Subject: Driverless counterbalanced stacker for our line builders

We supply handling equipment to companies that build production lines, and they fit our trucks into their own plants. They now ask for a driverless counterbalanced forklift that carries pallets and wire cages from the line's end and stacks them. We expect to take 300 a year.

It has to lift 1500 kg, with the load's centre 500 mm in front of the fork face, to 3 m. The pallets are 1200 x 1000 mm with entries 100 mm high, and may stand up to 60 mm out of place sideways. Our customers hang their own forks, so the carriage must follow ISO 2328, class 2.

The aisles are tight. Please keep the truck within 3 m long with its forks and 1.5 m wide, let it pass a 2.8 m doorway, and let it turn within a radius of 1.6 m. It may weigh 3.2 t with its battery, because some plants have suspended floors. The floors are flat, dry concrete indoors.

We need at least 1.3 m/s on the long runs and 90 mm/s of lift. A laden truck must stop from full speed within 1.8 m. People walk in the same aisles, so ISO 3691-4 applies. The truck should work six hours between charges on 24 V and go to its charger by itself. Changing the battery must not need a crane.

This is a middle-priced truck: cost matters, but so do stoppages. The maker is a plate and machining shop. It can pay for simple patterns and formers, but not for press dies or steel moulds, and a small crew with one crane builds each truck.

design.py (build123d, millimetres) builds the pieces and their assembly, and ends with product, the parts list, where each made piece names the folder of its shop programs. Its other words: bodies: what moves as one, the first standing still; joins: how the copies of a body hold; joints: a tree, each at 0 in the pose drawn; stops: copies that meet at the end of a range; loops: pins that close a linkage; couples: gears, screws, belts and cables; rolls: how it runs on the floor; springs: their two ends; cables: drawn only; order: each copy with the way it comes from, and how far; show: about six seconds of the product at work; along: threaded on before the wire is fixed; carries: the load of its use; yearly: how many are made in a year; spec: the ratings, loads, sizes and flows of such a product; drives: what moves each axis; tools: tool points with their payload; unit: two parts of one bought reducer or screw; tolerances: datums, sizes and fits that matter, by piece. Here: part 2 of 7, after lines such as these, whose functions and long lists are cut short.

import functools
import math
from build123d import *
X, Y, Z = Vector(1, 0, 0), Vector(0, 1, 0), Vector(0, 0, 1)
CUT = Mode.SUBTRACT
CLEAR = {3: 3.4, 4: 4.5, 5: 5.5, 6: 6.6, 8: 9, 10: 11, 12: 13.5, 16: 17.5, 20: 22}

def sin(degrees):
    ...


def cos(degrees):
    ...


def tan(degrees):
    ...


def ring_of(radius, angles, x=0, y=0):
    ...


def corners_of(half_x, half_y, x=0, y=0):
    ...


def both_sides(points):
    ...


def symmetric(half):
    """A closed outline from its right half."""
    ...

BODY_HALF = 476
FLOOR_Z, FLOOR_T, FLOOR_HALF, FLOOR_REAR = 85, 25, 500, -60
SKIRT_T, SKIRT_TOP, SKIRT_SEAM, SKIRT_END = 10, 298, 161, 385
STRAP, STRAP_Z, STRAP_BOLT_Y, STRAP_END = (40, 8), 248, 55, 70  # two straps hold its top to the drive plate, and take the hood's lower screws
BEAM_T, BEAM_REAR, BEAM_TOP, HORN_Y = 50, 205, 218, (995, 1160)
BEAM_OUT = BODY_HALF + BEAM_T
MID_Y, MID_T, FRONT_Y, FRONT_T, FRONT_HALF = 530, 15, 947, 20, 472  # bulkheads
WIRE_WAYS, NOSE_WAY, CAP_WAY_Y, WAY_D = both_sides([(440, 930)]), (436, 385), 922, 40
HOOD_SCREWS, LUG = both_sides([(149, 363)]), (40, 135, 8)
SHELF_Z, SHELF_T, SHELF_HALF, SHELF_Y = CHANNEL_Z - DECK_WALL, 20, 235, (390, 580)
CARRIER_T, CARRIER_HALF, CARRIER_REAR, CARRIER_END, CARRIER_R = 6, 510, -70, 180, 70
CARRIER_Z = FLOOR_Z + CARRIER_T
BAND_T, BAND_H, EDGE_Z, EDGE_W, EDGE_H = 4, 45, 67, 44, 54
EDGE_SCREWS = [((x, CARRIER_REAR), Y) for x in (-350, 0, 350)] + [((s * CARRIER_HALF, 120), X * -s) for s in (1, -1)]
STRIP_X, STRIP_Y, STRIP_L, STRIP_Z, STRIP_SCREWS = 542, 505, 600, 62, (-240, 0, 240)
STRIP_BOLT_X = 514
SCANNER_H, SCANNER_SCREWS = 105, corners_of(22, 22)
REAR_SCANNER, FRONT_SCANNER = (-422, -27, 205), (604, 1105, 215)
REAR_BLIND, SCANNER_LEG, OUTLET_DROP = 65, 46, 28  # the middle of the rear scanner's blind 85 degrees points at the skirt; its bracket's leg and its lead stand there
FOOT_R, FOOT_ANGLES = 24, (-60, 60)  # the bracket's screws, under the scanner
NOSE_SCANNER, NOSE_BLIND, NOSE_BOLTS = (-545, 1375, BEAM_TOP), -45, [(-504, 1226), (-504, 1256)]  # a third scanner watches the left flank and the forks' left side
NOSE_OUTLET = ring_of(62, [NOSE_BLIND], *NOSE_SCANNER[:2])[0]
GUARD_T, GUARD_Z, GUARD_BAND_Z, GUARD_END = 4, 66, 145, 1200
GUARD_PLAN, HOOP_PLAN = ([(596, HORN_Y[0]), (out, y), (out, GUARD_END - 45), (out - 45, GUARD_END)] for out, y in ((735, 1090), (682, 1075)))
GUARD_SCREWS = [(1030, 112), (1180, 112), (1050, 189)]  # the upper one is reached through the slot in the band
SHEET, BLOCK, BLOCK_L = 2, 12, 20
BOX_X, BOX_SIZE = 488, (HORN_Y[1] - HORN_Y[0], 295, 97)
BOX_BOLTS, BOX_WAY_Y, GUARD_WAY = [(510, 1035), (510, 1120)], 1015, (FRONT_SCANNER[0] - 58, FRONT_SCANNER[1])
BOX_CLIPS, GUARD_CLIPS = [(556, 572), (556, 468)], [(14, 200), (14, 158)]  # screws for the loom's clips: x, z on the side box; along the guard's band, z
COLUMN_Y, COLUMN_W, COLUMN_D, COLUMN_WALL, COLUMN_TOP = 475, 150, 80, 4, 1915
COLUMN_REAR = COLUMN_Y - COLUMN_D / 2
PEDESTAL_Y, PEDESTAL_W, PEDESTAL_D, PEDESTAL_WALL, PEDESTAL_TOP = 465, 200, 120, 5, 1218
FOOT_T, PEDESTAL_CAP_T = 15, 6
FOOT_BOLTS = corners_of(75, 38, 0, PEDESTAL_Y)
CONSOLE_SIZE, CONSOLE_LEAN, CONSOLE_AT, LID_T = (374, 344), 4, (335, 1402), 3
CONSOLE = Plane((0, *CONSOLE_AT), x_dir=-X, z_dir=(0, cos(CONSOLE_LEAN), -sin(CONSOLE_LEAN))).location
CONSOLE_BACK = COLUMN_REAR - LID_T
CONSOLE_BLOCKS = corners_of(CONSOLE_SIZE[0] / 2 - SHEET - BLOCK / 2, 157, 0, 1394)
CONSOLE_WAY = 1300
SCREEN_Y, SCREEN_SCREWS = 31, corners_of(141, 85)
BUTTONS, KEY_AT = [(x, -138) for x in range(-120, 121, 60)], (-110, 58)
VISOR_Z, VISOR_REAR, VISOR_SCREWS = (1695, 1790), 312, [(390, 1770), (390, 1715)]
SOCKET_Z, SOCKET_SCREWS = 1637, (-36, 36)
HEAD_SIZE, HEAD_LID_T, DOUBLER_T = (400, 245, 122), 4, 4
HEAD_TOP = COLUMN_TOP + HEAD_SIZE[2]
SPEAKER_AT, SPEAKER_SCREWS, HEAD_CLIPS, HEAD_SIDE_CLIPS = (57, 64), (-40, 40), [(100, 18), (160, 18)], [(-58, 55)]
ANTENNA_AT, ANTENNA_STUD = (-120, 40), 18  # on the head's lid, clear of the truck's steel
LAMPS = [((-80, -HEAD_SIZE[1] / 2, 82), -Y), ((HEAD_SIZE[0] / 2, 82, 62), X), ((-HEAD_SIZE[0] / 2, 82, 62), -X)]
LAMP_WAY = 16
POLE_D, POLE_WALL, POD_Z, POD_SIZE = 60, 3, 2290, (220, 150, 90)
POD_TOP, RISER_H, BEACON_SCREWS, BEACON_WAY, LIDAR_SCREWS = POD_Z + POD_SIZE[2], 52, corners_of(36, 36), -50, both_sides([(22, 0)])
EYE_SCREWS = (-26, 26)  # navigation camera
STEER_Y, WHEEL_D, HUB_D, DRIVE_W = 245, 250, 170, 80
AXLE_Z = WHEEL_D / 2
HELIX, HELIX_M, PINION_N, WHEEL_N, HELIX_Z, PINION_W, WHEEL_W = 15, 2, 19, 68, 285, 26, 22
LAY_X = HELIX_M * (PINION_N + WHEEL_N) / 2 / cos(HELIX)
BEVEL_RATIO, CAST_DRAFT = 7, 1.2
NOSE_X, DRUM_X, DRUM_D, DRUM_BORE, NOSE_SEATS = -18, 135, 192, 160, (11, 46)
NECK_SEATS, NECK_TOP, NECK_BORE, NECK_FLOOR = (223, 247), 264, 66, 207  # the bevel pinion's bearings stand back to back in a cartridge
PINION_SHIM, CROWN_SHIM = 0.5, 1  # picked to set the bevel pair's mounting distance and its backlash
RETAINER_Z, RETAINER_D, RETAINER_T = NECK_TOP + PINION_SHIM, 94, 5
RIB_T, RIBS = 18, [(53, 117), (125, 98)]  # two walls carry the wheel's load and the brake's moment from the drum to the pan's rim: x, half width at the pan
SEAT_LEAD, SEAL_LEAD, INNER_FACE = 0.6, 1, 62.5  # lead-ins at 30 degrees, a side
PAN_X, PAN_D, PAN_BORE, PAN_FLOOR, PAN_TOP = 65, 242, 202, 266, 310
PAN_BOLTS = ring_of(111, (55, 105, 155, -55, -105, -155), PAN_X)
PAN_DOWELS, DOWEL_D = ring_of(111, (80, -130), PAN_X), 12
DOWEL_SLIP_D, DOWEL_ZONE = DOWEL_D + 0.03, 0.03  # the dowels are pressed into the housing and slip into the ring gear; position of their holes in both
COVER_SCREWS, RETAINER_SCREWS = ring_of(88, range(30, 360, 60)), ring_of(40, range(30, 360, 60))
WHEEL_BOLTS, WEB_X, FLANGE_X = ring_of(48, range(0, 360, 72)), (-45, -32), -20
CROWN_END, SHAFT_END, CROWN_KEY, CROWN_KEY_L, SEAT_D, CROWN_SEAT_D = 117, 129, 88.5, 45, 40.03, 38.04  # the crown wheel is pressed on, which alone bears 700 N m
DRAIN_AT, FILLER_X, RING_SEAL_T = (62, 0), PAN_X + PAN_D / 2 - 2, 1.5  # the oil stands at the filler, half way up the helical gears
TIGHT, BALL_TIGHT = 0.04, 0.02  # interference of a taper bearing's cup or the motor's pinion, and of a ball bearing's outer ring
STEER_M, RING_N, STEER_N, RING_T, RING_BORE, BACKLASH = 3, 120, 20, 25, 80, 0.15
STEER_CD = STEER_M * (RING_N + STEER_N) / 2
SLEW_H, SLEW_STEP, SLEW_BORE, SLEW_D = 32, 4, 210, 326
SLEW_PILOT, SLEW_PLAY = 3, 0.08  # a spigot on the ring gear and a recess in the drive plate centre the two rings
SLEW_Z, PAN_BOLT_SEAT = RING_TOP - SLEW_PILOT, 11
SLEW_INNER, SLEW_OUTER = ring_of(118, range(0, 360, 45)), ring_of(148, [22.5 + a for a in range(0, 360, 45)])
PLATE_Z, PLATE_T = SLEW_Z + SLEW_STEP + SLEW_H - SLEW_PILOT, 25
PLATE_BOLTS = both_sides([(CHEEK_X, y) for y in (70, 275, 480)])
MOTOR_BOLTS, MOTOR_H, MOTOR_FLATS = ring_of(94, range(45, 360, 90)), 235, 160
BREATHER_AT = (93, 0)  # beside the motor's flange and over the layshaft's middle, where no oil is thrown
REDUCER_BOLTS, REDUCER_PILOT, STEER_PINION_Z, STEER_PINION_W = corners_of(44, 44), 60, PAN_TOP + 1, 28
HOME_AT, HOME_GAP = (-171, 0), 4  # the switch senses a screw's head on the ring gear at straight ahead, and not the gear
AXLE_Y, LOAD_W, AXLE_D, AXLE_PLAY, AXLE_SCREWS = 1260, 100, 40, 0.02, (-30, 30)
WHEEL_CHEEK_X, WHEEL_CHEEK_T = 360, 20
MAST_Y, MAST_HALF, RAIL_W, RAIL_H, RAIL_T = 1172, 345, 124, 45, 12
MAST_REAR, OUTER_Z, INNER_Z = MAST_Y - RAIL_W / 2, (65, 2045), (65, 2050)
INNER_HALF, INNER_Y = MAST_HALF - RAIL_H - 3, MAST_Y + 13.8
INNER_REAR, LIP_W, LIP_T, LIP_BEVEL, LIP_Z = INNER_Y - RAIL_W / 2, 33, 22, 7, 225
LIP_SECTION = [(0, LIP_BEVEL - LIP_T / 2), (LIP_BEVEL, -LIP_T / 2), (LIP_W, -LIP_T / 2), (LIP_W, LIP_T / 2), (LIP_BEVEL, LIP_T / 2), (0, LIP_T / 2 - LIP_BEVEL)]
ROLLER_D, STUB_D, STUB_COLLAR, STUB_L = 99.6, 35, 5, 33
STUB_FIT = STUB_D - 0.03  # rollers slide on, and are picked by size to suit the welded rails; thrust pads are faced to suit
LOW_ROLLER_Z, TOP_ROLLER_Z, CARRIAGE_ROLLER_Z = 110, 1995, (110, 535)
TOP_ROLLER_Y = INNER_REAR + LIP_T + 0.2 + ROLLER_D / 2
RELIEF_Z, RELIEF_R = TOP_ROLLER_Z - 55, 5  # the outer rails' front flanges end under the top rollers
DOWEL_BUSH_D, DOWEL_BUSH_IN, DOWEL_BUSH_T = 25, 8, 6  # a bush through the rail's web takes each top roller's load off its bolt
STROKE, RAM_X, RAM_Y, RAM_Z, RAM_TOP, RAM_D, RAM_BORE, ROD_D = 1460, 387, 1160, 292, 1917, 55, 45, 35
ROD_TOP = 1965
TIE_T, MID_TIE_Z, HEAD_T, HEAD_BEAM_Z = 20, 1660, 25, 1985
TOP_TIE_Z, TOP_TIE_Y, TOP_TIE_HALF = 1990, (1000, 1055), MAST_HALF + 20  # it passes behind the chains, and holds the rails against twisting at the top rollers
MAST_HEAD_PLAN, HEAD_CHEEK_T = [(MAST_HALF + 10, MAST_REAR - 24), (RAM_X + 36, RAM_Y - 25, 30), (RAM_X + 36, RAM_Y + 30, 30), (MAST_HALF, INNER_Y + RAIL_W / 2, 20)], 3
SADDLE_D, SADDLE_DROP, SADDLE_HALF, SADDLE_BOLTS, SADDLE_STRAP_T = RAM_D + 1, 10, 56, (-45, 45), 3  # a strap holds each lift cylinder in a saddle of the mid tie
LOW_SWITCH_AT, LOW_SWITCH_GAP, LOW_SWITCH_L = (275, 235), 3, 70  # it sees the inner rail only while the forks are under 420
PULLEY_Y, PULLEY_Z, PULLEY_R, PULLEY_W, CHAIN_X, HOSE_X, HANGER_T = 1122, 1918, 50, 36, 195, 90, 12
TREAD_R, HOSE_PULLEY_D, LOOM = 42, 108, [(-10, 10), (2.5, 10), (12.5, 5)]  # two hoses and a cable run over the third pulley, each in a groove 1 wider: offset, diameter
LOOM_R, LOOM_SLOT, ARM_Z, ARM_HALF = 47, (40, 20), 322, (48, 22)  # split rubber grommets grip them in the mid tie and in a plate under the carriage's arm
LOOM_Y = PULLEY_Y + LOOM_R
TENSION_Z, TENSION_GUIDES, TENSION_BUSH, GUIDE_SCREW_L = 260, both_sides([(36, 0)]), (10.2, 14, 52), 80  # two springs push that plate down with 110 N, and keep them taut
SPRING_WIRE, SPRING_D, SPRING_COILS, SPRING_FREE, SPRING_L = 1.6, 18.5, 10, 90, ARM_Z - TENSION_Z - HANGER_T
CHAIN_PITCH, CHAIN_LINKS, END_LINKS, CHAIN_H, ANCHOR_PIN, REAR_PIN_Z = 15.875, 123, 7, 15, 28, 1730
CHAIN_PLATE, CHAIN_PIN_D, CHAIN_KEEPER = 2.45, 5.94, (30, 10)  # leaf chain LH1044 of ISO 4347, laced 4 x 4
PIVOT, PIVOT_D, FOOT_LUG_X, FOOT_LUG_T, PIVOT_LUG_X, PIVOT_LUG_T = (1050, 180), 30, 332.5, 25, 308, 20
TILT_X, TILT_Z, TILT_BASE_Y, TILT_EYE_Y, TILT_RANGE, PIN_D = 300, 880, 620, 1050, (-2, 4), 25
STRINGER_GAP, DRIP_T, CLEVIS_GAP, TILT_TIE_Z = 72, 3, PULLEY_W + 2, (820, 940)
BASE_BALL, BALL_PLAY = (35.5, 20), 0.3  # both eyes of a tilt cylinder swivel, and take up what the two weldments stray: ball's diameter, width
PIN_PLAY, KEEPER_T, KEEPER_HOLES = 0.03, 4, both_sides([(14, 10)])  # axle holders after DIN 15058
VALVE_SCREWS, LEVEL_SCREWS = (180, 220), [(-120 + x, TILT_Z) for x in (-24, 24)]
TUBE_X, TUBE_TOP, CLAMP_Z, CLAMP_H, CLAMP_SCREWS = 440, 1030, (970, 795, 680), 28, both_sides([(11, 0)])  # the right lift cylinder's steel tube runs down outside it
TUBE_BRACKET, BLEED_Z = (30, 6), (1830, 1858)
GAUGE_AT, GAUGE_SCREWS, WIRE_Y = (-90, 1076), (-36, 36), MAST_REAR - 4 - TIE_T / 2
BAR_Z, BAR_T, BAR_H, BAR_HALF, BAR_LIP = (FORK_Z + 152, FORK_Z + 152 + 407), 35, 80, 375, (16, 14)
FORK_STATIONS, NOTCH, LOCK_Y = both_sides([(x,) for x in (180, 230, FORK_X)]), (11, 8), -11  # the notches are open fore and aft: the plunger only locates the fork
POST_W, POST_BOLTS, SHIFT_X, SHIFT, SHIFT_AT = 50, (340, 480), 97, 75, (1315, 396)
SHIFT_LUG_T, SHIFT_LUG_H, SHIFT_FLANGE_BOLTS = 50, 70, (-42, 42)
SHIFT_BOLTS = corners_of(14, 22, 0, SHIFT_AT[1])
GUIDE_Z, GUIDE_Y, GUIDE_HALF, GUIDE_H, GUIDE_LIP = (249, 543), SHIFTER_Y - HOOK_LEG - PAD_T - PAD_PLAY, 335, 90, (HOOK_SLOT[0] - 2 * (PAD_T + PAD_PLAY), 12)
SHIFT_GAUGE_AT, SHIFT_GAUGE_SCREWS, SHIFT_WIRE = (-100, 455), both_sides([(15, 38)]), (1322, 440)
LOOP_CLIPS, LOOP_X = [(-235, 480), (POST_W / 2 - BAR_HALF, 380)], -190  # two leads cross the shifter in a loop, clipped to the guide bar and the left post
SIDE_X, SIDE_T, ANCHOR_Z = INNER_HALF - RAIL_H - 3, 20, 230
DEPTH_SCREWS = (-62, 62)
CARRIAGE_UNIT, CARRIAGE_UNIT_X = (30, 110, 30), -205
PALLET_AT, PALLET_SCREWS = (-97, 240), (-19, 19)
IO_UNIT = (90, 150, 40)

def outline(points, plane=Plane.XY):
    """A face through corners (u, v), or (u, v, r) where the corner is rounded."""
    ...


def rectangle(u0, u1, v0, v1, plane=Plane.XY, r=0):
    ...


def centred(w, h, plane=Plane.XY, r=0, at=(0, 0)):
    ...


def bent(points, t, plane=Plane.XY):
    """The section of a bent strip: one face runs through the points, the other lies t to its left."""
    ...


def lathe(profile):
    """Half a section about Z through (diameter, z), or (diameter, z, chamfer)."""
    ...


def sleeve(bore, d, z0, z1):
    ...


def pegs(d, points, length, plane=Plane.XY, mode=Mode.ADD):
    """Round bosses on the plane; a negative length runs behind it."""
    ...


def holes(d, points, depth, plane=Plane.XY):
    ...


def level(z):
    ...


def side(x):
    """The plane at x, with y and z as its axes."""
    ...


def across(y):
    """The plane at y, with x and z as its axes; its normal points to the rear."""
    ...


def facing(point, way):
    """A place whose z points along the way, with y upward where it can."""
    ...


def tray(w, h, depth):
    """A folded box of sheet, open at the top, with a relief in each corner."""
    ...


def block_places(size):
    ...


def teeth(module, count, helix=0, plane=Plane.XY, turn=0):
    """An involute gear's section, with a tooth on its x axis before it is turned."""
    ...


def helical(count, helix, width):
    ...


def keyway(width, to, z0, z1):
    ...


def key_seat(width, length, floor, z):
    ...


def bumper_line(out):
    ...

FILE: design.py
def make_bumper_edge():
    with BuildPart() as p:
        extrude(bent(bumper_line(BAND_T + EDGE_W), EDGE_W, level(EDGE_Z)), EDGE_H / 2, both=True)
        rims = [e for e in p.edges() if abs(e.center().Z - EDGE_Z) > 1 and e.center().Y < CARRIER_END - 1]
        fillet([e for e in rims if abs(e.center().X) > CARRIER_HALF + 6 or e.center().Y < CARRIER_REAR - 6], 22)
        for point, way in EDGE_SCREWS:
            holes(5, [(0, 0)], -BAND_T - 10, Plane(facing((*point, EDGE_Z), way)))
    return p.part


def make_strip_rail():
    with BuildPart() as p:
        extrude(outline([(0, 0), (40, 0), (40, 4), (4, 4), (4, 40), (0, 40)], Plane.XZ), STRIP_L / 2, both=True)
        holes(CLEAR[6], [(STRIP_X - STRIP_BOLT_X, y) for y in STRIP_SCREWS], 4)
        holes(CLEAR[5], [(y, FLOOR_Z - STRIP_Z) for y in (-STRIP_L / 3, STRIP_L / 3)], 4, Plane.YZ)
    return p.part


def make_side_edge():
    with BuildPart() as p:
        extrude(outline([(0, -42), (32, -42, 18), (32, -2, 18), (0, -2)], Plane.XZ), STRIP_L / 2, both=True)
        holes(5, [(y, STRIP_Z - FLOOR_Z) for y in (-STRIP_L / 3, STRIP_L / 3)], 10, Plane.YZ)
    return p.part


def make_scanner_bracket():
    """About the scanner's axis, with its leg toward +x."""
    top, foot = REAR_SCANNER[2], CARRIER_Z + GUARD_T
    with BuildPart() as p:
        extrude(bent([(-40, top), (SCANNER_LEG, top, GUARD_T), (SCANNER_LEG, foot, GUARD_T), (-2, foot)], GUARD_T, Plane.XZ), 32, both=True)
        holes(CLEAR[6], ring_of(FOOT_R, FOOT_ANGLES), GUARD_T, level(CARRIER_Z))
        holes(CLEAR[5], SCANNER_SCREWS, GUARD_T, level(top))
        holes(16, [(0, top - OUTLET_DROP)], GUARD_T, side(SCANNER_LEG))
    return p.part


def make_nose_bracket():
    # Its lip shields the scanner's housing, and ends above the window
    x, y, z = NOSE_SCANNER
    rear, inner, outer = NOSE_BOLTS[0][1] - 14, -BODY_HALF - 6, x - 54
    with BuildPart() as p:
        extrude(bent([(rear, z), (y + 58, z, CARRIER_T), (y + 58, z - 46)], CARRIER_T, side(outer)), inner - outer)
        extrude(outline([(outer, rear), (-BEAM_OUT, rear), (outer, y - 40)], level(z)), CARRIER_T, mode=CUT)
        holes(CLEAR[8], NOSE_BOLTS, CARRIER_T, level(z))
        holes(CLEAR[5], SCANNER_SCREWS, CARRIER_T, Plane(Pos(NOSE_SCANNER) * Rot(0, 0, NOSE_BLIND)))
        holes(20, [NOSE_OUTLET], CARRIER_T, level(z))
    return p.part


def make_guard_wall():
    with BuildPart() as p:
        extrude(bent([(BEAM_OUT, GUARD_END), (BEAM_OUT, HORN_Y[0], 2 * GUARD_T), GUARD_PLAN[0]], GUARD_T, level(GUARD_Z)), FRONT_SCANNER[2] - GUARD_Z)
        holes(CLEAR[8], GUARD_SCREWS, GUARD_T, side(BEAM_OUT))
    return p.part


BAND_WAY = (Vector(GUARD_PLAN[1]) - Vector(GUARD_PLAN[0])).normalized()
BAND_FACE = Plane(facing(GUARD_PLAN[0], BAND_WAY.cross(Z)))


def make_guard_band():
    (start, *corners), way = GUARD_PLAN, BAND_WAY
    slot = Plane(facing(Vector(*start, GUARD_SCREWS[2][1]) + way * ((GUARD_SCREWS[2][0] - start[1]) / way.Y), way.cross(Z)))
    with BuildPart() as p:
        extrude(bent([(start[0] + 4 * way.X, start[1] + 4 * way.Y), *[(*q, 10) for q in corners], (BEAM_OUT + GUARD_T, GUARD_END)], GUARD_T, level(GUARD_BAND_Z)), FRONT_SCANNER[2] - GUARD_BAND_Z)
        extrude(centred(40, 16, slot, 3), -GUARD_T, mode=CUT)
        holes(CLEAR[5], GUARD_CLIPS, -GUARD_T, BAND_FACE)
    return p.part


def guard_plate(plan):
    extrude(outline([(BEAM_OUT, HORN_Y[0], 2 * GUARD_T), *[(*q, 10) for q in plan], (BEAM_OUT, GUARD_END)]), GUARD_T)


def make_guard_roof():
    x, y, _ = FRONT_SCANNER
    with BuildPart() as p:
        guard_plate(GUARD_PLAN)
        holes(CLEAR[5], [(x + u, y + v) for u, v in SCANNER_SCREWS], GUARD_T)
        holes(16, [GUARD_WAY], GUARD_T)
    return p.part


def make_guard_hoop():
    with BuildPart() as p:
        guard_plate(HOOP_PLAN)
        extrude(centred(104, 116, r=35, at=FRONT_SCANNER), GUARD_T, mode=CUT)
    return p.part


def unit_screws(w, length):
    return corners_of(w / 2 - 8, length / 2 + 7) if w > 30 else ring_of(length / 2 + 7, (90, 270))


def make_side_box():
    with BuildPart() as p:
        tray(*BOX_SIZE)
        bottom = across(-BOX_SIZE[1] / 2)
        holes(CLEAR[8], [(y - sum(HORN_Y) / 2, x - BOX_X) for x, y in BOX_BOLTS], -SHEET, bottom)
        holes(20, [(GUARD_WAY[1] - sum(HORN_Y) / 2, GUARD_WAY[0] - BOX_X)], -SHEET, bottom)
        holes(CLEAR[5], [(z - SKIRT_TOP - BOX_SIZE[1] / 2, x - BOX_X) for x, z in BOX_CLIPS], SHEET, side(-BOX_SIZE[0] / 2))
        holes(5.4, unit_screws(*IO_UNIT[:2]), SHEET)  # for M4 self-clinching nuts
        holes(20, [(BOX_WAY_Y - sum(HORN_Y) / 2, NOSE_WAY[1] - SKIRT_TOP - BOX_SIZE[1] / 2)], SHEET)
    return p.part


def make_corner_block():
    with BuildPart() as p:
        extrude(centred(BLOCK, BLOCK), -BLOCK_L)
        holes(5, [(0, 0)], -BLOCK_L)
    return p.part


def lid(size, t):
    extrude(centred(*size[:2], r=3), t)
    holes(CLEAR[5], block_places(size), t)


def make_side_box_lid():
    with BuildPart() as p:
        lid(BOX_SIZE, SHEET)
    return p.part


# Sensor column

def make_column_foot():
    with BuildPart() as p:
        extrude(centred(PEDESTAL_W, PEDESTAL_D, r=2 * PEDESTAL_WALL, at=(0, PEDESTAL_Y)), FOOT_T)
        holes(10, FOOT_BOLTS, FOOT_T)
        holes(50, [(0, COLUMN_Y)], FOOT_T)
    return p.part


def box_tube(w, d, wall, length):
    extrude(centred(w, d, r=2 * wall), length)
    extrude(centred(w - 2 * wall, d - 2 * wall, r=wall), length, mode=CUT)


def make_pedestal():
    with BuildPart() as p:
        box_tube(PEDESTAL_W, PEDESTAL_D, PEDESTAL_WALL, PEDESTAL_TOP - PEDESTAL_CAP_T - SHELF_Z - FOOT_T)
    return p.part


def make_pedestal_cap():
    with BuildPart() as p:
        extrude(centred(PEDESTAL_W, PEDESTAL_D, r=2 * PEDESTAL_WALL, at=(0, PEDESTAL_Y)), -PEDESTAL_CAP_T)
        holes(50, [(0, COLUMN_Y)], -PEDESTAL_CAP_T)
    return p.part


def make_column():
    with BuildPart() as p:
        box_tube(COLUMN_W, COLUMN_D, COLUMN_WALL, COLUMN_TOP - PEDESTAL_TOP)
        holes(25, [(0, z - PEDESTAL_TOP) for z in (CONSOLE_WAY, sum(VISOR_Z) / 2)], -COLUMN_WALL, across(-COLUMN_D / 2))
        holes(20, [(0, SOCKET_Z - PEDESTAL_TOP)], -COLUMN_WALL, side(COLUMN_W / 2))
        holes(4, [(0, SOCKET_Z - PEDESTAL_TOP + z) for z in SOCKET_SCREWS], -COLUMN_WALL, side(COLUMN_W / 2))
    return p.part


def make_console():
    with BuildPart() as p:
        tray(*CONSOLE_SIZE, 120)
        split(bisect_by=Plane(CONSOLE.inverse() * across(CONSOLE_BACK).location))
        extrude(centred(268, 204, r=4, at=(0, SCREEN_Y)), SHEET, mode=CUT)
        holes(CLEAR[4], [(x, SCREEN_Y + y) for x, y in SCREEN_SCREWS], SHEET)
        holes(22.3, BUTTONS, SHEET)
        holes(22.3, [KEY_AT], SHEET, side(-CONSOLE_SIZE[0] / 2))
    return p.part


def make_console_back():
    with BuildPart() as p:
        extrude(centred(CONSOLE_SIZE[0], CONSOLE_SIZE[1], Plane.XZ, 3, (0, 1395)), LID_T)
        holes(CLEAR[5], CONSOLE_BLOCKS, LID_T, Plane.XZ)
        holes(25, [(0, CONSOLE_WAY)], LID_T, Plane.XZ)
    return p.part


def make_visor():
    half, (low, top) = COLUMN_W / 2 + SHEET, VISOR_Z
    with BuildPart() as p:
        extrude(bent([(half, low), (half, top, 2 * SHEET), (-half, top, 2 * SHEET), (-half, low)], SHEET, across(COLUMN_REAR)), COLUMN_REAR - VISOR_REAR)
        extrude(outline([(VISOR_REAR, top - 12), (VISOR_REAR, low), (VISOR_REAR + 54, low)], Plane.YZ), half, both=True, mode=CUT)
        holes(CLEAR[4], VISOR_SCREWS, 2 * half, side(-half))
    return p.part


def make_head():
    with BuildPart() as p:
        tray(*HEAD_SIZE)
        holes(50, [(0, 0)], SHEET)
        rear = across(-HEAD_SIZE[1] / 2)
        holes(68, [SPEAKER_AT], -SHEET, rear)
        holes(CLEAR[4], [(SPEAKER_AT[0] + x, SPEAKER_AT[1]) for x in SPEAKER_SCREWS], -SHEET, rear)
        holes(CLEAR[5], HEAD_CLIPS, -SHEET, rear)
        holes(CLEAR[5], HEAD_SIDE_CLIPS, -SHEET, side(HEAD_SIZE[0] / 2))
        for point, way in LAMPS:
            holes(CLEAR[8], [(0, 0), (0, -LAMP_WAY)], -SHEET, Plane(facing(point, way)))
    return p.part


def make_head_doubler():
    # Takes a knock on the lamps from the head's thin floor into the column
    with BuildPart() as p:
        extrude(centred(HEAD_SIZE[0] - 6 * SHEET, HEAD_SIZE[1] - 6 * SHEET, r=6), DOUBLER_T)
        holes(50, [(0, 0)], DOUBLER_T)
    return p.part


def make_head_lid():
    with BuildPart() as p:
        lid(HEAD_SIZE, HEAD_LID_T)
        holes(40, [(0, 0)], HEAD_LID_T)
        holes(22.3, [ANTENNA_AT], HEAD_LID_T)
    return p.part


def make_pole():
    with BuildPart() as p:
        revolve(sleeve(POLE_D - 2 * POLE_WALL, POLE_D, 0, POD_Z - HEAD_TOP - 2 * HEAD_LID_T), Axis.Z)
    return p.part


def make_pod_floor():
    with BuildPart() as p:
        lid(POD_SIZE, HEAD_LID_T)
        holes(40, [(0, 0)], HEAD_LID_T)
    return p.part


def make_pod():
    with BuildPart() as p:
        tray(*POD_SIZE)
        holes(CLEAR[5], LIDAR_SCREWS, SHEET)
        holes(20, [(0, 0)], SHEET)
        holes(16, [(0, BEACON_WAY)], SHEET)
        holes(CLEAR[4], BEACON_SCREWS, SHEET)
        front = across(-POD_SIZE[1] / 2)
        holes(26, [(0, POD_SIZE[2] / 2)], -SHEET, front)
        holes(CLEAR[4], [(x, POD_SIZE[2] / 2) for x in EYE_SCREWS], -SHEET, front)
    return p.part


def make_lidar_riser():
    with BuildPart() as p:
        revolve(lathe([(28, 0), (66, 0, 0.5), (66, RISER_H, 0.5), (28, RISER_H)]), Axis.Z)
        holes(CLEAR[5], LIDAR_SCREWS, RISER_H)
    return p.part


# Drive and steering

def about_axle(profile):
    return Solid.revolve(lathe(profile), 360, Axis.Z).moved(Pos(0, 0, AXLE_Z) * Rot(0, 90, 0))


def upright(profile, x):
    return Solid.revolve(lathe(profile), 360, Axis.Z).moved(Pos(x, 0, 0))


def roofed(solid, point, way, draft):
    """Cut off beyond the point, by two faces that lean away from the parting."""
    for s in (1, -1):
        solid = solid.split(Plane(point, z_dir=Y * (-s * sin(draft)) - way * cos(draft)))
    return solid


def housing_rib(x, half):
    """A wall along the truck from the drum's flanks to the pan, thickest at the parting."""
    wall = Solid.extrude(outline(symmetric([(0.5, AXLE_Z + 10), (DRUM_D / 2 - 5, AXLE_Z + 15), (half, PAN_FLOOR - 6)]), side(x - RIB_T)), X * 2 * RIB_T)
    return roofed(roofed(wall, X * (x - RIB_T / 2), -X, CAST_DRAFT), X * (x + RIB_T / 2), X, CAST_DRAFT)


def housing_body(stock=0):
    """Nose, drum, neck, pan and ribs, with so much stock on the three machined faces."""
    draft = CAST_DRAFT if stock else 0
    drum = about_axle([(0, NOSE_X - 10), (95, NOSE_X - 10), (104, 44), (116, 49), (DRUM_D - 8, 52), (DRUM_D, 57), (DRUM_D, DRUM_X + 10), (0, DRUM_X + 10)])
    pan = upright([(0, PAN_FLOOR - 20), (PAN_D, PAN_FLOOR - 20), (PAN_D, PAN_TOP + 10), (0, PAN_TOP + 10)], PAN_X)
    return [roofed(roofed(drum, X * (NOSE_X - stock), -X, draft), X * (DRUM_X + stock), X, draft), upright([(0, 180), (84, 180), (86, 238), (100, 252), (104, 262), (0, 262)], LAY_X),
            roofed(roofed(pan, Z * (PAN_FLOOR - 12), -Z, CAST_DRAFT), Z * (PAN_TOP + stock), Z, draft), *[housing_rib(*rib) for rib in RIBS]]


def housing_core(prints=0):
    return [about_axle([(0, NOSE_X - prints), (58, NOSE_X - prints), (58, 62), (146, 66), (154, 70), (154, DRUM_X + prints), (0, DRUM_X + prints)]),
            upright([(0, 170), (56, 170), (56, PAN_FLOOR + 5), (0, PAN_FLOOR + 5)], LAY_X),
            upright([(0, PAN_FLOOR), (PAN_BORE - 6, PAN_FLOOR), (PAN_BORE, PAN_FLOOR + 3), (PAN_BORE, PAN_TOP + prints), (0, PAN_TOP + prints)], PAN_X)]


def lead_in(d, mouth, way, size):
    """The cone at the mouth of a bore that opens along its axis (way 1) or against it."""
    return [(0, mouth - way * size / tan(30)), (d, mouth - way * size / tan(30)), (d + 2 * size + tan(30), mouth + way / 2), (0, mouth + way / 2)]


def make_gear_housing():
    with BuildPart() as p:
        for solid in housing_body():
            add(solid)
        for solid in housing_core():
            add(solid, mode=CUT)
        for d, x0, x1 in ((72, NOSE_X, NOSE_X + 9), (68 - TIGHT, NOSE_X, NOSE_SEATS[0]), (68 - TIGHT, NOSE_SEATS[1], 70), (DRUM_BORE, DRUM_X - 9, DRUM_X)):
            holes(d, [(0, AXLE_Z)], x1 - x0, side(x0))
        holes(NECK_BORE, [(LAY_X, 0)], 60, level(NECK_FLOOR))
        holes(RETAINER_D + 4, [(LAY_X, 0)], 10, level(NECK_TOP))
        for mouth in ((72, NOSE_X, -1, SEAL_LEAD), (68 - TIGHT, NOSE_X + 9, -1, SEAT_LEAD), (68 - TIGHT, INNER_FACE, 1, SEAT_LEAD), (DRUM_BORE, DRUM_X, 1, SEAL_LEAD)):
            add(about_axle(lead_in(*mouth)), mode=CUT)
        add(upright(lead_in(NECK_BORE, NECK_TOP, 1, SEAT_LEAD), LAY_X), mode=CUT)
        holes(5, [(LAY_X + x, y) for x, y in RETAINER_SCREWS], -14, level(NECK_TOP))
        holes(6, [(v, AXLE_Z - u) for u, v in COVER_SCREWS], -17, side(DRUM_X))
        holes(10, PAN_BOLTS, -25, level(PAN_TOP))
        holes(DOWEL_D, PAN_DOWELS, -15, level(PAN_TOP))
        holes(20, [(0, HELIX_Z)], 5, side(FILLER_X))
        holes(12, [(0, HELIX_Z)], -22, side(FILLER_X))
    return p.part


def make_housing_cover():
    x, d = DRUM_X, DRUM_BORE - 0.1
    with BuildPart() as p:
        revolve(lathe([(0, x - 2), (140, x - 2), (140, x - 8), (d, x - 8, 0.8), (d, x - 5.6), (156, x - 5.6), (156, x - 2.2), (d, x - 2.2), (d, x), (DRUM_D, x), (DRUM_D, x + 8, 1), (0, x + 8)]), Axis.Z)
        holes(CLEAR[6], COVER_SCREWS, 8, level(x))
        holes(12, [DRAIN_AT], 10, level(x - 2))
    return p.part


def make_wheel_shaft():
    with BuildPart() as p:
        revolve(lathe([(0, WEB_X[0] + 3), (59.8, WEB_X[0] + 3, 1), (59.8, WEB_X[1]), (124, WEB_X[1], 0.5), (124, FLANGE_X, 0.5), (50, FLANGE_X), (50, NOSE_SEATS[0] - 19, 1), (SEAT_D, NOSE_SEATS[0] - 19),
                       (SEAT_D, NOSE_SEATS[1] + 16.5), (CROWN_SEAT_D, NOSE_SEATS[1] + 18.5), (CROWN_SEAT_D, CROWN_END - 4, 0.8), (32.5, CROWN_END - 4), (32.5, CROWN_END - 1), (35, CROWN_END - 1), (35, SHAFT_END, 1.2), (0, SHAFT_END)]), Axis.Z)
        holes(12, WHEEL_BOLTS, FLANGE_X - WEB_X[1], level(WEB_X[1]))
        for s in (1, -1):
            key_seat(10, CROWN_KEY_L, s * 14, CROWN_KEY)
    return p.part


def make_drive_hub():
    with BuildPart() as p:
        revolve(lathe([(60, WEB_X[0], 0.5), (HUB_D, WEB_X[0], 2), (HUB_D, DRIVE_W / 2, 1), (146, DRIVE_W / 2, 1), (146, WEB_X[1]), (60, WEB_X[1], 0.5)]), Axis.Z)
        holes(CLEAR[12], WHEEL_BOLTS, WEB_X[1] - WEB_X[0], level(WEB_X[0]))
    return p.part


def make_bearing_retainer():
    # The cartridge that holds both cups of the bevel pinion
    (low, high), end, top, d, seat = NECK_SEATS, NECK_FLOOR + 1, RETAINER_Z + RETAINER_T, NECK_BORE - 0.03, 55 - TIGHT
    with BuildPart() as p:
        revolve(lathe([(seat, end, 0.6), (d, end, 0.8), (d, RETAINER_Z), (RETAINER_D, RETAINER_Z), (RETAINER_D, top, 0.5), (seat, top, 0.6), (seat, high), (48, high), (48, low), (seat, low)]), Axis.Z)
        holes(CLEAR[5], RETAINER_SCREWS, RETAINER_T, level(RETAINER_Z))
    return p.part


def make_pinion_shim():
    with BuildPart() as p:
        revolve(sleeve(NECK_BORE + 1, RETAINER_D, 0, PINION_SHIM), Axis.Z)
        holes(CLEAR[5], RETAINER_SCREWS, PINION_SHIM)
    return p.part


def make_bearing_spacer():
    # It is faced on assembly, to set the bearings' preload
    with BuildPart() as p:
        revolve(sleeve(30.3, 37, NECK_SEATS[0] - 0.5, NECK_SEATS[1] + 0.5), Axis.Z)
    return p.part


def make_shaft_spacer():
    # It is faced on assembly to set the bearings' preload, so that the nut clamps cones, shim and crown wheel hard against the shaft's shoulder
    with BuildPart() as p:
        revolve(sleeve(40.3, 50, NOSE_SEATS[0] - 0.5, NOSE_SEATS[1] + 0.5), Axis.Z)
    return p.part


def make_helical_pinion():
    with BuildPart() as p:
        add(helical(PINION_N, HELIX, PINION_W))
        holes(19 - TIGHT, [(0, 0)], PINION_W, level(HELIX_Z - PINION_W / 2))
        keyway(6, 12.3, HELIX_Z - PINION_W / 2, HELIX_Z + PINION_W / 2)
    return p.part


def make_helical_wheel():
    with BuildPart() as p:
        add(helical(WHEEL_N, -HELIX, WHEEL_W))
        pegs(40, [(0, 0)], 11, level(NECK_TOP))
        holes(25, [(0, 0)], 40, level(NECK_TOP))
        keyway(8, 15.8, NECK_TOP, HELIX_Z + WHEEL_W / 2)
    return p.part


def make_ring_gear():
    seat = RING_T - SLEW_PILOT
    with BuildPart() as p:
        extrude(teeth(STEER_M, RING_N), seat)
        pegs(SLEW_BORE - SLEW_PLAY, [(0, 0)], SLEW_PILOT, level(seat))
        holes(RING_BORE, [(0, 0)], RING_T)
        holes(CLEAR[10], PAN_BOLTS, RING_T)
        holes(18, PAN_BOLTS, RING_T, level(PAN_BOLT_SEAT))
        holes(8, MOTOR_BOLTS, RING_T)
        holes(DOWEL_SLIP_D, PAN_DOWELS, RING_T)
        holes(10, SLEW_INNER, RING_T)
        holes(14, [BREATHER_AT], RING_T)
        holes(5, [HOME_AT], -13, level(seat))
    return p.part


def make_steering_pinion():
    with BuildPart() as p:
        extrude(teeth(STEER_M, STEER_N), STEER_PINION_W)
        holes(22, [(0, 0)], STEER_PINION_W)
        keyway(6, 13.8, 0, STEER_PINION_W)
    return p.part


def make_pinion_washer():
    with BuildPart() as p:
        revolve(sleeve(CLEAR[8], 32, -4, 0), Axis.Z)
    return p.part


def make_drive_plate():
    with BuildPart() as p:
        extrude(rectangle(-238, 238, 32 - STEER_Y, MID_Y - 6 - STEER_Y, r=15), PLATE_T)
        holes(268, [(0, 0)], PLATE_T)
        holes(SLEW_D + SLEW_PLAY, [(0, 0)], SLEW_PILOT)
        holes(REDUCER_PILOT, [(0, STEER_CD)], PLATE_T)
        holes(CLEAR[10], SLEW_OUTER, PLATE_T)
        holes(CLEAR[12], [(x, y - STEER_Y) for x, y in PLATE_BOLTS], PLATE_T)
        holes(8, [(x, STEER_CD + y) for x, y in REDUCER_BOLTS], PLATE_T)
        holes(8, [(x, STRAP_BOLT_Y - STEER_Y) for x, _ in HOOD_SCREWS], PLATE_T)
        holes(12, [HOME_AT], PLATE_T)
    return p.part


# Load wheels

def make_load_hub():
    half, seat = LOAD_W / 2, 90 - BALL_TIGHT
    with BuildPart() as p:
        revolve(lathe([(seat, -half, 1), (HUB_D, -half, 2), (HUB_D, half, 2), (seat, half, 1), (seat, half - 25), (78, half - 25), (78, 25 - half), (seat, 25 - half)]), Axis.Z)
    return p.part


def make_load_axle():
    end = WHEEL_CHEEK_X - WHEEL_CHEEK_T / 2 - BEAM_OUT
    with BuildPart() as p:
        revolve(lathe([(0, end), (AXLE_D - AXLE_PLAY, end, 1.5), (AXLE_D - AXLE_PLAY, 0), (78, 0), (78, 8, 1), (0, 8)]), Axis.Z)
        holes(CLEAR[8], [(x, 0) for x in AXLE_SCREWS], 8)
    return p.part


def make_axle_spacer():
    with BuildPart() as p:
        revolve(sleeve(AXLE_D + 0.3, 52, 0, 4.6), Axis.Z)
    return p.part


def make_axle_tube():
    with BuildPart() as p:
        revolve(sleeve(AXLE_D + 0.3, 52, 25 - LOAD_W / 2, LOAD_W / 2 - 25), Axis.Z)
    return p.part


# Mast

def rail(z):
    extrude(outline(symmetric([(RAIL_W / 2, 0), (RAIL_W / 2, RAIL_H), (RAIL_W / 2 - RAIL_T, RAIL_H), (RAIL_W / 2 - RAIL_T, RAIL_T)]), level(z[0])), z[1] - z[0])


def make_outer_rail():
    with BuildPart() as p:
        rail(OUTER_Z)
        extrude(outline([(RAIL_T, RELIEF_Z, RELIEF_R), (RAIL_H, RELIEF_Z), (RAIL_H, OUTER_Z[1]), (RAIL_T, OUTER_Z[1])], side(RAIL_W / 2)), -RAIL_T, mode=CUT)
        holes(DOWEL_BUSH_D, [(TOP_ROLLER_Y - MAST_Y, TOP_ROLLER_Z)], -RAIL_T, Plane.XZ)
    return p.part


def make_left_outer_rail():
    return mirror(make_outer_rail(), Plane.YZ)


def make_right_inner_rail():
    with BuildPart() as p:
        rail(INNER_Z)
        holes(22, [(MAST_Y - INNER_Y, LOW_ROLLER_Z)], -RAIL_T, Plane.XZ)
    return p.part


def make_left_inner_rail():
    return mirror(make_right_inner_rail(), Plane.YZ)


def make_rail_lip():
    # Bevelled on both sides for a weld right through, which is ground flush beside the roller's track
    with BuildPart() as p:
        extrude(outline(LIP_SECTION, level(LIP_Z)), INNER_Z[1] - LIP_Z)
    return p.part


def make_foot_tie():
    with BuildPart() as p:
        extrude(rectangle(FOOT_LUG_T / 2 - FOOT_LUG_X, FOOT_LUG_X - FOOT_LUG_T / 2, 110, 260, Plane.XZ), TIE_T)
        holes(18, [LOW_SWITCH_AT], TIE_T, Plane.XZ)
    return p.part


def make_foot_lug():
    plane, (y, z) = side(-FOOT_LUG_T / 2), PIVOT
    with BuildPart() as p:
        extrude(outline([(MAST_REAR, 110), (MAST_REAR, 320), (y - 42, z + 25, 42), (y - 42, 110, 40)], plane), FOOT_LUG_T)
        holes(38, [PIVOT], FOOT_LUG_T, plane)
    return p.part


def make_pivot_bush():
    bore, seat = PIVOT_D + 0.12, 38.09  # the bore closes by 0.08 as the bush is pressed in
    with BuildPart() as p:
        revolve(lathe([(bore, -FOOT_LUG_T, 0.5), (seat, -FOOT_LUG_T, 0.8), (seat, 0), (52, 0), (52, 4, 0.5), (bore, 4, 0.5)]), Axis.Z)
    return p.part


def slotted_pin(d, span):
    """A pin with a slot for its axle holder just beyond its span."""
    revolve(lathe([(0, -span / 2 - 2), (d - PIN_PLAY, -span / 2 - 2, 1.5), (d - PIN_PLAY, span / 2 + 12, 1), (0, span / 2 + 12)]), Axis.Z)
    extrude(rectangle(-d, d, d / 2 - KEEPER_T, d, level(span / 2 - 0.1)), KEEPER_T + 0.2, mode=CUT)


def keeper_screws(d, at=(0, 0)):
    return [(at[0] + u, at[1] + d / 2 - KEEPER_T + v) for u, v in KEEPER_HOLES]


def make_axle_holder():
    with BuildPart() as p:
        extrude(rectangle(-23, 23, 0.1, 19, r=3), KEEPER_T)
        holes(CLEAR[6], KEEPER_HOLES, KEEPER_T)
    return p.part


PIVOT_SPAN = WHEEL_CHEEK_X + WHEEL_CHEEK_T / 2 - PIVOT_LUG_X + PIVOT_LUG_T / 2
PIVOT_END = -PIVOT_SPAN / 2 - 2

BASE_SPAN, CLEVIS_SPAN = STRINGER_GAP + 2 * HANGER_T, CLEVIS_GAP + 2 * HANGER_T


def make_pivot_pin():
    # Grease goes from a nipple in the outer end to the middle of the bush
    with BuildPart() as p:
        slotted_pin(PIVOT_D, PIVOT_SPAN)
        holes(6, [(0, 0)], 9, level(PIVOT_END))
        holes(4, [(0, 0)], 4 - PIVOT_END, level(PIVOT_END))
        holes(3, [(0, 0)], PIVOT_D, side(-PIVOT_D / 2))
    return p.part


def make_base_pin():
    with BuildPart() as p:
        slotted_pin(PIN_D, BASE_SPAN)
    return p.part


def make_clevis_pin():
    with BuildPart() as p:
        slotted_pin(PIN_D, CLEVIS_SPAN)
    return p.part


def eye_spacer(gap, ball_width):
    revolve(sleeve(PIN_D + 0.3, 29, ball_width / 2, gap / 2 - BALL_PLAY), Axis.Z)


def make_base_spacer():
    with BuildPart() as p:
        eye_spacer(STRINGER_GAP, BASE_BALL[1])
    return p.part


def make_eye_spacer():
    with BuildPart() as p:
        eye_spacer(CLEVIS_GAP, ROD_END_B)
    return p.part


def make_tilt_tie():
    with BuildPart() as p:
        extrude(rectangle(-MAST_HALF, MAST_HALF, *TILT_TIE_Z, Plane.XZ), TIE_T)
        holes(6, [(x, -TIE_T / 2) for x in VALVE_SCREWS], -18, level(TILT_TIE_Z[1]))
        holes(4, LEVEL_SCREWS, -14, across(-TIE_T))
    return p.part


def make_clevis_lug():
    plane = side(-HANGER_T / 2)
    with BuildPart() as p:
        extrude(outline([(MAST_REAR - TIE_T, TILT_Z - 50), (MAST_REAR - TIE_T, TILT_Z + 50), (TILT_EYE_Y - 30, TILT_Z + 25, 28), (TILT_EYE_Y - 30, TILT_Z - 25, 28)], plane), HANGER_T)
        holes(PIN_D, [(TILT_EYE_Y, TILT_Z)], HANGER_T, plane)
        holes(6, keeper_screws(PIN_D, (TILT_EYE_Y, TILT_Z)), HANGER_T, plane)
    return p.part


def make_top_tie():
    (rear, inner), flange = TOP_TIE_Y, MAST_HALF - RAIL_H
    with BuildPart() as p:
        extrude(outline(symmetric([(TOP_TIE_HALF, rear, 50), (TOP_TIE_HALF, RAM_Y + 5, 10), (MAST_HALF, RAM_Y + 5), (MAST_HALF, MAST_REAR), (flange, MAST_REAR), (flange, inner, 20)])), HEAD_T)
    return p.part


def make_barrel_strap():
    """About the cylinder's axis."""
    t = SADDLE_STRAP_T
    r, foot = SADDLE_D / 2 + t, t - SADDLE_DROP
    with BuildPart() as p:
        extrude(bent([(foot, -SADDLE_HALF), (foot, -r, t), (r, -r, r), (r, r, r), (foot, r, t), (foot, SADDLE_HALF)], t), HEAD_T)
        holes(CLEAR[6], [(y, HEAD_T / 2) for y in SADDLE_BOLTS], -t, side(foot))
    return p.part


def make_mid_tie():
    x = RAM_X - SADDLE_DROP
    with BuildPart() as p:
        extrude(outline(symmetric([(MAST_HALF + 10, 1028, 30), (x, RAM_Y - SADDLE_HALF), (x, RAM_Y + SADDLE_HALF), (MAST_HALF, RAM_Y + SADDLE_HALF), (MAST_HALF, MAST_REAR)])), HEAD_T)
        holes(SADDLE_D, both_sides([(RAM_X, RAM_Y)]), HEAD_T)
        for s in (1, -1):
            holes(6, [(RAM_Y + y, HEAD_T / 2) for y in SADDLE_BOLTS], -s * 18, side(s * x))
        holes(CLEAR[16], both_sides([(CHAIN_X, PULLEY_Y - PULLEY_R)]), HEAD_T)
        extrude(centred(*LOOM_SLOT, r=LOOM_SLOT[1] / 2, at=(HOSE_X, PULLEY_Y - LOOM_R)), HEAD_T, mode=CUT)
        holes(5, [(GAUGE_AT[0] + x, GAUGE_AT[1]) for x in GAUGE_SCREWS], -16, level(HEAD_T))
    return p.part


def make_ram_seat():
    with BuildPart() as p:
        extrude(outline([(0, -45), (75, -45, 30), (75, 45, 30), (0, 45)]), -HEAD_T)
        holes(CLEAR[12], [(RAM_X - MAST_HALF, 0)], -HEAD_T)
    return p.part


def make_tube_bracket():
    with BuildPart() as p:
        extrude(rectangle(MAST_HALF - TUBE_X, 20, -TUBE_BRACKET[0] / 2, TUBE_BRACKET[0] / 2), -TUBE_BRACKET[1])
        holes(6, CLAMP_SCREWS, -TUBE_BRACKET[1])
    return p.part


def make_rod_spacer():
    with BuildPart() as p:
        revolve(lathe([(CLEAR[16], ROD_TOP), (ROD_D, ROD_TOP, 1), (ROD_D, INNER_Z[1], 1), (CLEAR[16], INNER_Z[1])]), Axis.Z)
    return p.part


def make_inner_tie():
    with BuildPart() as p:
        extrude(centred(2 * (INNER_HALF - RAIL_H), 110, Plane.XZ), -RAIL_T)
    return p.part


def make_mast_head():
    with BuildPart() as p:
        extrude(outline(symmetric(MAST_HEAD_PLAN)), HEAD_T)
        holes(CLEAR[16], both_sides([(RAM_X, RAM_Y)]), HEAD_T)
    return p.part


def make_head_cheek():
    # It hangs from the mast head's edge round the rod's top, and leaves the top roller's bolt free
    start, corner = Vector(MAST_HEAD_PLAN[0]), MAST_HEAD_PLAN[1]
    start += (Vector(corner[:2]) - start).normalized() * 25
    with BuildPart() as p:
        extrude(bent([(start.X, start.Y), corner, (corner[0], RAM_Y + 12)], HEAD_CHEEK_T), (INNER_Z[1] - HEAD_BEAM_Z) / 2, both=True)
    return p.part


def make_head_beam():
    # Its ends step up over the top tie
    step, x = TOP_TIE_Z + HEAD_T + 5, MAST_HALF - RAIL_H - 10
    with BuildPart() as p:
        extrude(outline(symmetric([(x - 20, HEAD_BEAM_Z, 10), (x, step, 15), (MAST_HALF + 8, step), (MAST_HALF + 8, INNER_Z[1])]), Plane.XZ), TIE_T)
        holes(6, [(GAUGE_AT[0], -TIE_T / 2)], 16, level(HEAD_BEAM_Z))
    return p.part


def make_pulley_hanger():
    plane = side(-HANGER_T / 2)
    with BuildPart() as p:
        extrude(outline([(MAST_REAR - 4, INNER_Z[1]), (MAST_REAR - 4, HEAD_BEAM_Z - 2), (PULLEY_Y - 30, HEAD_BEAM_Z - 25), (PULLEY_Y - 30, PULLEY_Z - 32, 28), (PULLEY_Y + 30, PULLEY_Z - 32, 28),
                         (PULLEY_Y + 60, INNER_Z[1])], plane), HANGER_T)
        holes(PIN_D, [(PULLEY_Y, PULLEY_Z)], HANGER_T, plane)
        holes(6, keeper_screws(PIN_D, (PULLEY_Y, PULLEY_Z)), HANGER_T, plane)
    return p.part


def make_chain_keeper():
    # It stands closer over the chain, or the hoses, than the pulley's flanges are high, so they stay in when slack
    with BuildPart() as p:
        extrude(centred(CLEVIS_GAP, CHAIN_KEEPER[0]), CHAIN_KEEPER[1])
    return p.part


def pulley_section(d, rim=()):
    half, seat = PULLEY_W / 2, 62 - BALL_TIGHT
    return [(seat, -half, 0.5), (d, -half, 0.5), *rim, (d, half, 0.5), (seat, half, 0.5), (seat, 1), (55, 1), (55, -1), (seat, -1)]


def make_pulley():
    with BuildPart() as p:
        revolve(lathe(pulley_section(104, [(104, -13), (2 * TREAD_R, -13), (2 * TREAD_R, 13), (104, 13)])), Axis.Z)
    return p.part


HOSE_GROOVES = [(-offset, d + 1, 2 * LOOM_R - d) for offset, d in LOOM]  # z, width, diameter of the floor


def make_hose_pulley():
    with BuildPart() as p:
        revolve(lathe(pulley_section(HOSE_PULLEY_D)), Axis.Z)
        for z, w, floor in HOSE_GROOVES:
            revolve(outline([(floor / 2, z - w / 2, w / 2), (HOSE_PULLEY_D, z - w / 2), (HOSE_PULLEY_D, z + w / 2), (floor / 2, z + w / 2, w / 2)], Plane.XZ), Axis.Z, mode=CUT)
    return p.part


def make_roller_stub():
    with BuildPart() as p:
        revolve(lathe([(0, -RAIL_T + 2), (21.9, -RAIL_T + 2, 1), (21.9, 0), (46, 0), (46, STUB_COLLAR, 0.5), (STUB_FIT, STUB_COLLAR), (STUB_FIT, STUB_L, 1), (20, STUB_L), (20, STUB_L - 5), (0, STUB_L - 5)]), Axis.Z)
    return p.part


def make_roller_stud():
    with BuildPart() as p:
        revolve(lathe([(DOWEL_BUSH_D, 0, 0.5), (46, 0), (46, STUB_COLLAR, 0.5), (STUB_FIT, STUB_COLLAR), (STUB_FIT, STUB_L, 1), (20, STUB_L), (20, STUB_L - 5), (16, STUB_L - 5),
                       (16, DOWEL_BUSH_IN), (DOWEL_BUSH_D, DOWEL_BUSH_IN)]), Axis.Z)
    return p.part


def make_dowel_bush():
    """Its flange lies on the rail's web at z = 0."""
    d, end = DOWEL_BUSH_D - 0.03, 0.5 - RAIL_T - DOWEL_BUSH_IN
    with BuildPart() as p:
        revolve(lathe([(16.5, end), (d, end, 0.8), (d, 0), (38, 0), (38, DOWEL_BUSH_T, 0.5), (16.5, DOWEL_BUSH_T)]), Axis.Z)
    return p.part


def make_thrust_pad():
    # The rail's web keeps it in its bore, and it keeps the roller on
    with BuildPart() as p:
        revolve(lathe([(0, STUB_L - 4.5), (20.09, STUB_L - 4.5, 0.5), (20.09, STUB_L), (42, STUB_L), (42, STUB_L + 2.7, 0.8), (0, STUB_L + 2.7)]), Axis.Z)
    return p.part


# The anchor is combed for the chain's inner link, so that its pin has four shear planes
ANCHOR_TOP, ANCHOR_END, ANCHOR_SLOT, ANCHOR_SLOT_X = ANCHOR_PIN + 7.9, -80, (5.2, 17), (-2 * CHAIN_PLATE, 2 * CHAIN_PLATE)
ANCHOR_BLANK = [(0, ANCHOR_END), (16, ANCHOR_END, 1.5), (16, -4), (13, -4), (13, 0), (30, 0), (30, ANCHOR_TOP, 1), (0, ANCHOR_TOP)]


def make_chain_anchor():
    with BuildPart() as p:
        revolve(lathe(ANCHOR_BLANK), Axis.Z)
        for x in ANCHOR_SLOT_X:
            extrude(centred(ANCHOR_SLOT[0], 40, level(ANCHOR_TOP), at=(x, 0)), -ANCHOR_SLOT[1], mode=CUT)
        holes(6, [(0, ANCHOR_PIN)], 30, side(-15))
    return p.part


# Carriage, side shifter and forks

def make_carriage_cheek():
    plane, front = side(-SIDE_T / 2), GUIDE_Y - BAR_T
    low, high = (z + step for z, step in zip(CARRIAGE_ROLLER_Z, (-50, 50)))
    with BuildPart() as p:
        extrude(outline([(INNER_Y - 40, low, 30), (INNER_Y + 60, low, 40), (front, GUIDE_Z[0] + 15), (front, GUIDE_Z[1] - 15), (INNER_Y + 60, high, 40), (INNER_Y - 40, high, 30)], plane), SIDE_T)
        holes(22, [(INNER_Y, z) for z in CARRIAGE_ROLLER_Z], SIDE_T, plane)
        holes(10, [(SHIFT_AT[0], SHIFT_AT[1] + z) for z in SHIFT_FLANGE_BOLTS], SIDE_T, plane)
    return p.part


def make_anchor_block():
    with BuildPart() as p:
        extrude(outline([(0, -25), (SIDE_X - SIDE_T - CHAIN_X + 25, -25, 15), (SIDE_X - SIDE_T - CHAIN_X + 25, 25, 15), (0, 25)]), HEAD_T)
        holes(CLEAR[16], [(SIDE_X - SIDE_T - CHAIN_X, 0)], HEAD_T)
    return p.part


def make_hose_arm():
    """About the hoses, which pass freely through its fork."""
    (x, y), (w, h) = ARM_HALF, LOOM_SLOT
    with BuildPart() as p:
        extrude(outline(symmetric([(w / 2, h / 2, 8), (w / 2, -y, 3), (x, -y, 10), (x, y, 20), (30, y + 30, 20), (30, GUIDE_Y - BAR_T - LOOM_Y)])), HANGER_T)
        holes(8, TENSION_GUIDES, HANGER_T)
    return p.part


def make_tension_plate():
    with BuildPart() as p:
        extrude(centred(2 * ARM_HALF[0] + 12, 2 * ARM_HALF[1], r=15), HANGER_T)
        extrude(centred(*LOOM_SLOT, r=LOOM_SLOT[1] / 2), HANGER_T, mode=CUT)
        holes(TENSION_BUSH[1], TENSION_GUIDES, HANGER_T)
    return p.part


def make_tension_bush():
    # It guides the plate on its screw and the spring on itself, and ends the plate's way up
    bore, d, length = TENSION_BUSH
    with BuildPart() as p:
        revolve(lathe([(bore, 0), (d + 0.06, 0, 0.5), (d + 0.06, length), (bore, length)]), Axis.Z)
    return p.part


def make_tension_spring():
    with BuildPart() as p:
        revolve(sleeve(SPRING_D - 2 * SPRING_WIRE, SPRING_D, 0, SPRING_L), Axis.Z)
    return p.part


def hook_bar(half, lip, height):
    """A bar whose front face lies at y = 0, with the tip of its lip at z = 0."""
    extrude(outline([(0, 0), (-lip[0], 0), (-lip[0], -lip[1]), (-BAR_T, -lip[1]), (-BAR_T, -height), (0, -height)], Plane.YZ), half, both=True)


def make_guide_bar():
    with BuildPart() as p:
        hook_bar(GUIDE_HALF, GUIDE_LIP, GUIDE_H)
        holes(5, [(SHIFT_GAUGE_AT[0] + x, SHIFT_GAUGE_AT[1] + z - GUIDE_Z[1]) for x, z in SHIFT_GAUGE_SCREWS], -16, across(-BAR_T))
        holes(5, [(LOOP_CLIPS[0][0], LOOP_CLIPS[0][1] - LOOP_CLIP_HX - GUIDE_Z[1])], 14, Plane.XZ)
    return p.part


def make_fork_bar():
    # The lower bar is the same piece turned over; it carries the carriage module and the pallet sensor
    inner = level(-BAR_H - BAR_LIP[1])
    with BuildPart() as p:
        hook_bar(BAR_HALF, BAR_LIP, BAR_H + BAR_LIP[1])
        for x, in FORK_STATIONS:
            extrude(centred(NOTCH[0], 2 * BAR_T, at=(x, 0)), -NOTCH[1], mode=CUT)
        holes(5, [(x, -BAR_T / 2) for x in DEPTH_SCREWS], 16, inner)
        holes(5, [(x - CARRIAGE_UNIT_X, -BAR_T / 2) for _, x in unit_screws(*CARRIAGE_UNIT[:2])], 16, inner)
        holes(4, [(x - PALLET_AT[0], BAR_Z[0] - PALLET_AT[1]) for x in PALLET_SCREWS], 13, Plane.XZ)
    return p.part


POST_Z = (BAR_Z[0] + BAR_H + BAR_LIP[1], BAR_Z[1] - BAR_H - BAR_LIP[1])


def post():
    extrude(centred(POST_W, BAR_T, level(POST_Z[0])), POST_Z[1] - POST_Z[0])


def make_end_post():
    with BuildPart() as p:
        post()
        holes(12, [(0, z) for z in POST_BOLTS], -28, side(POST_W / 2))
        holes(5, [(0, LOOP_CLIPS[1][1] + LOOP_CLIP_HX)], 14, across(BAR_T / 2))
    return p.part


def make_centre_post():
    with BuildPart() as p:
        post()
        holes(CLEAR[12], SHIFT_BOLTS, BAR_T, across(BAR_T / 2))
    return p.part
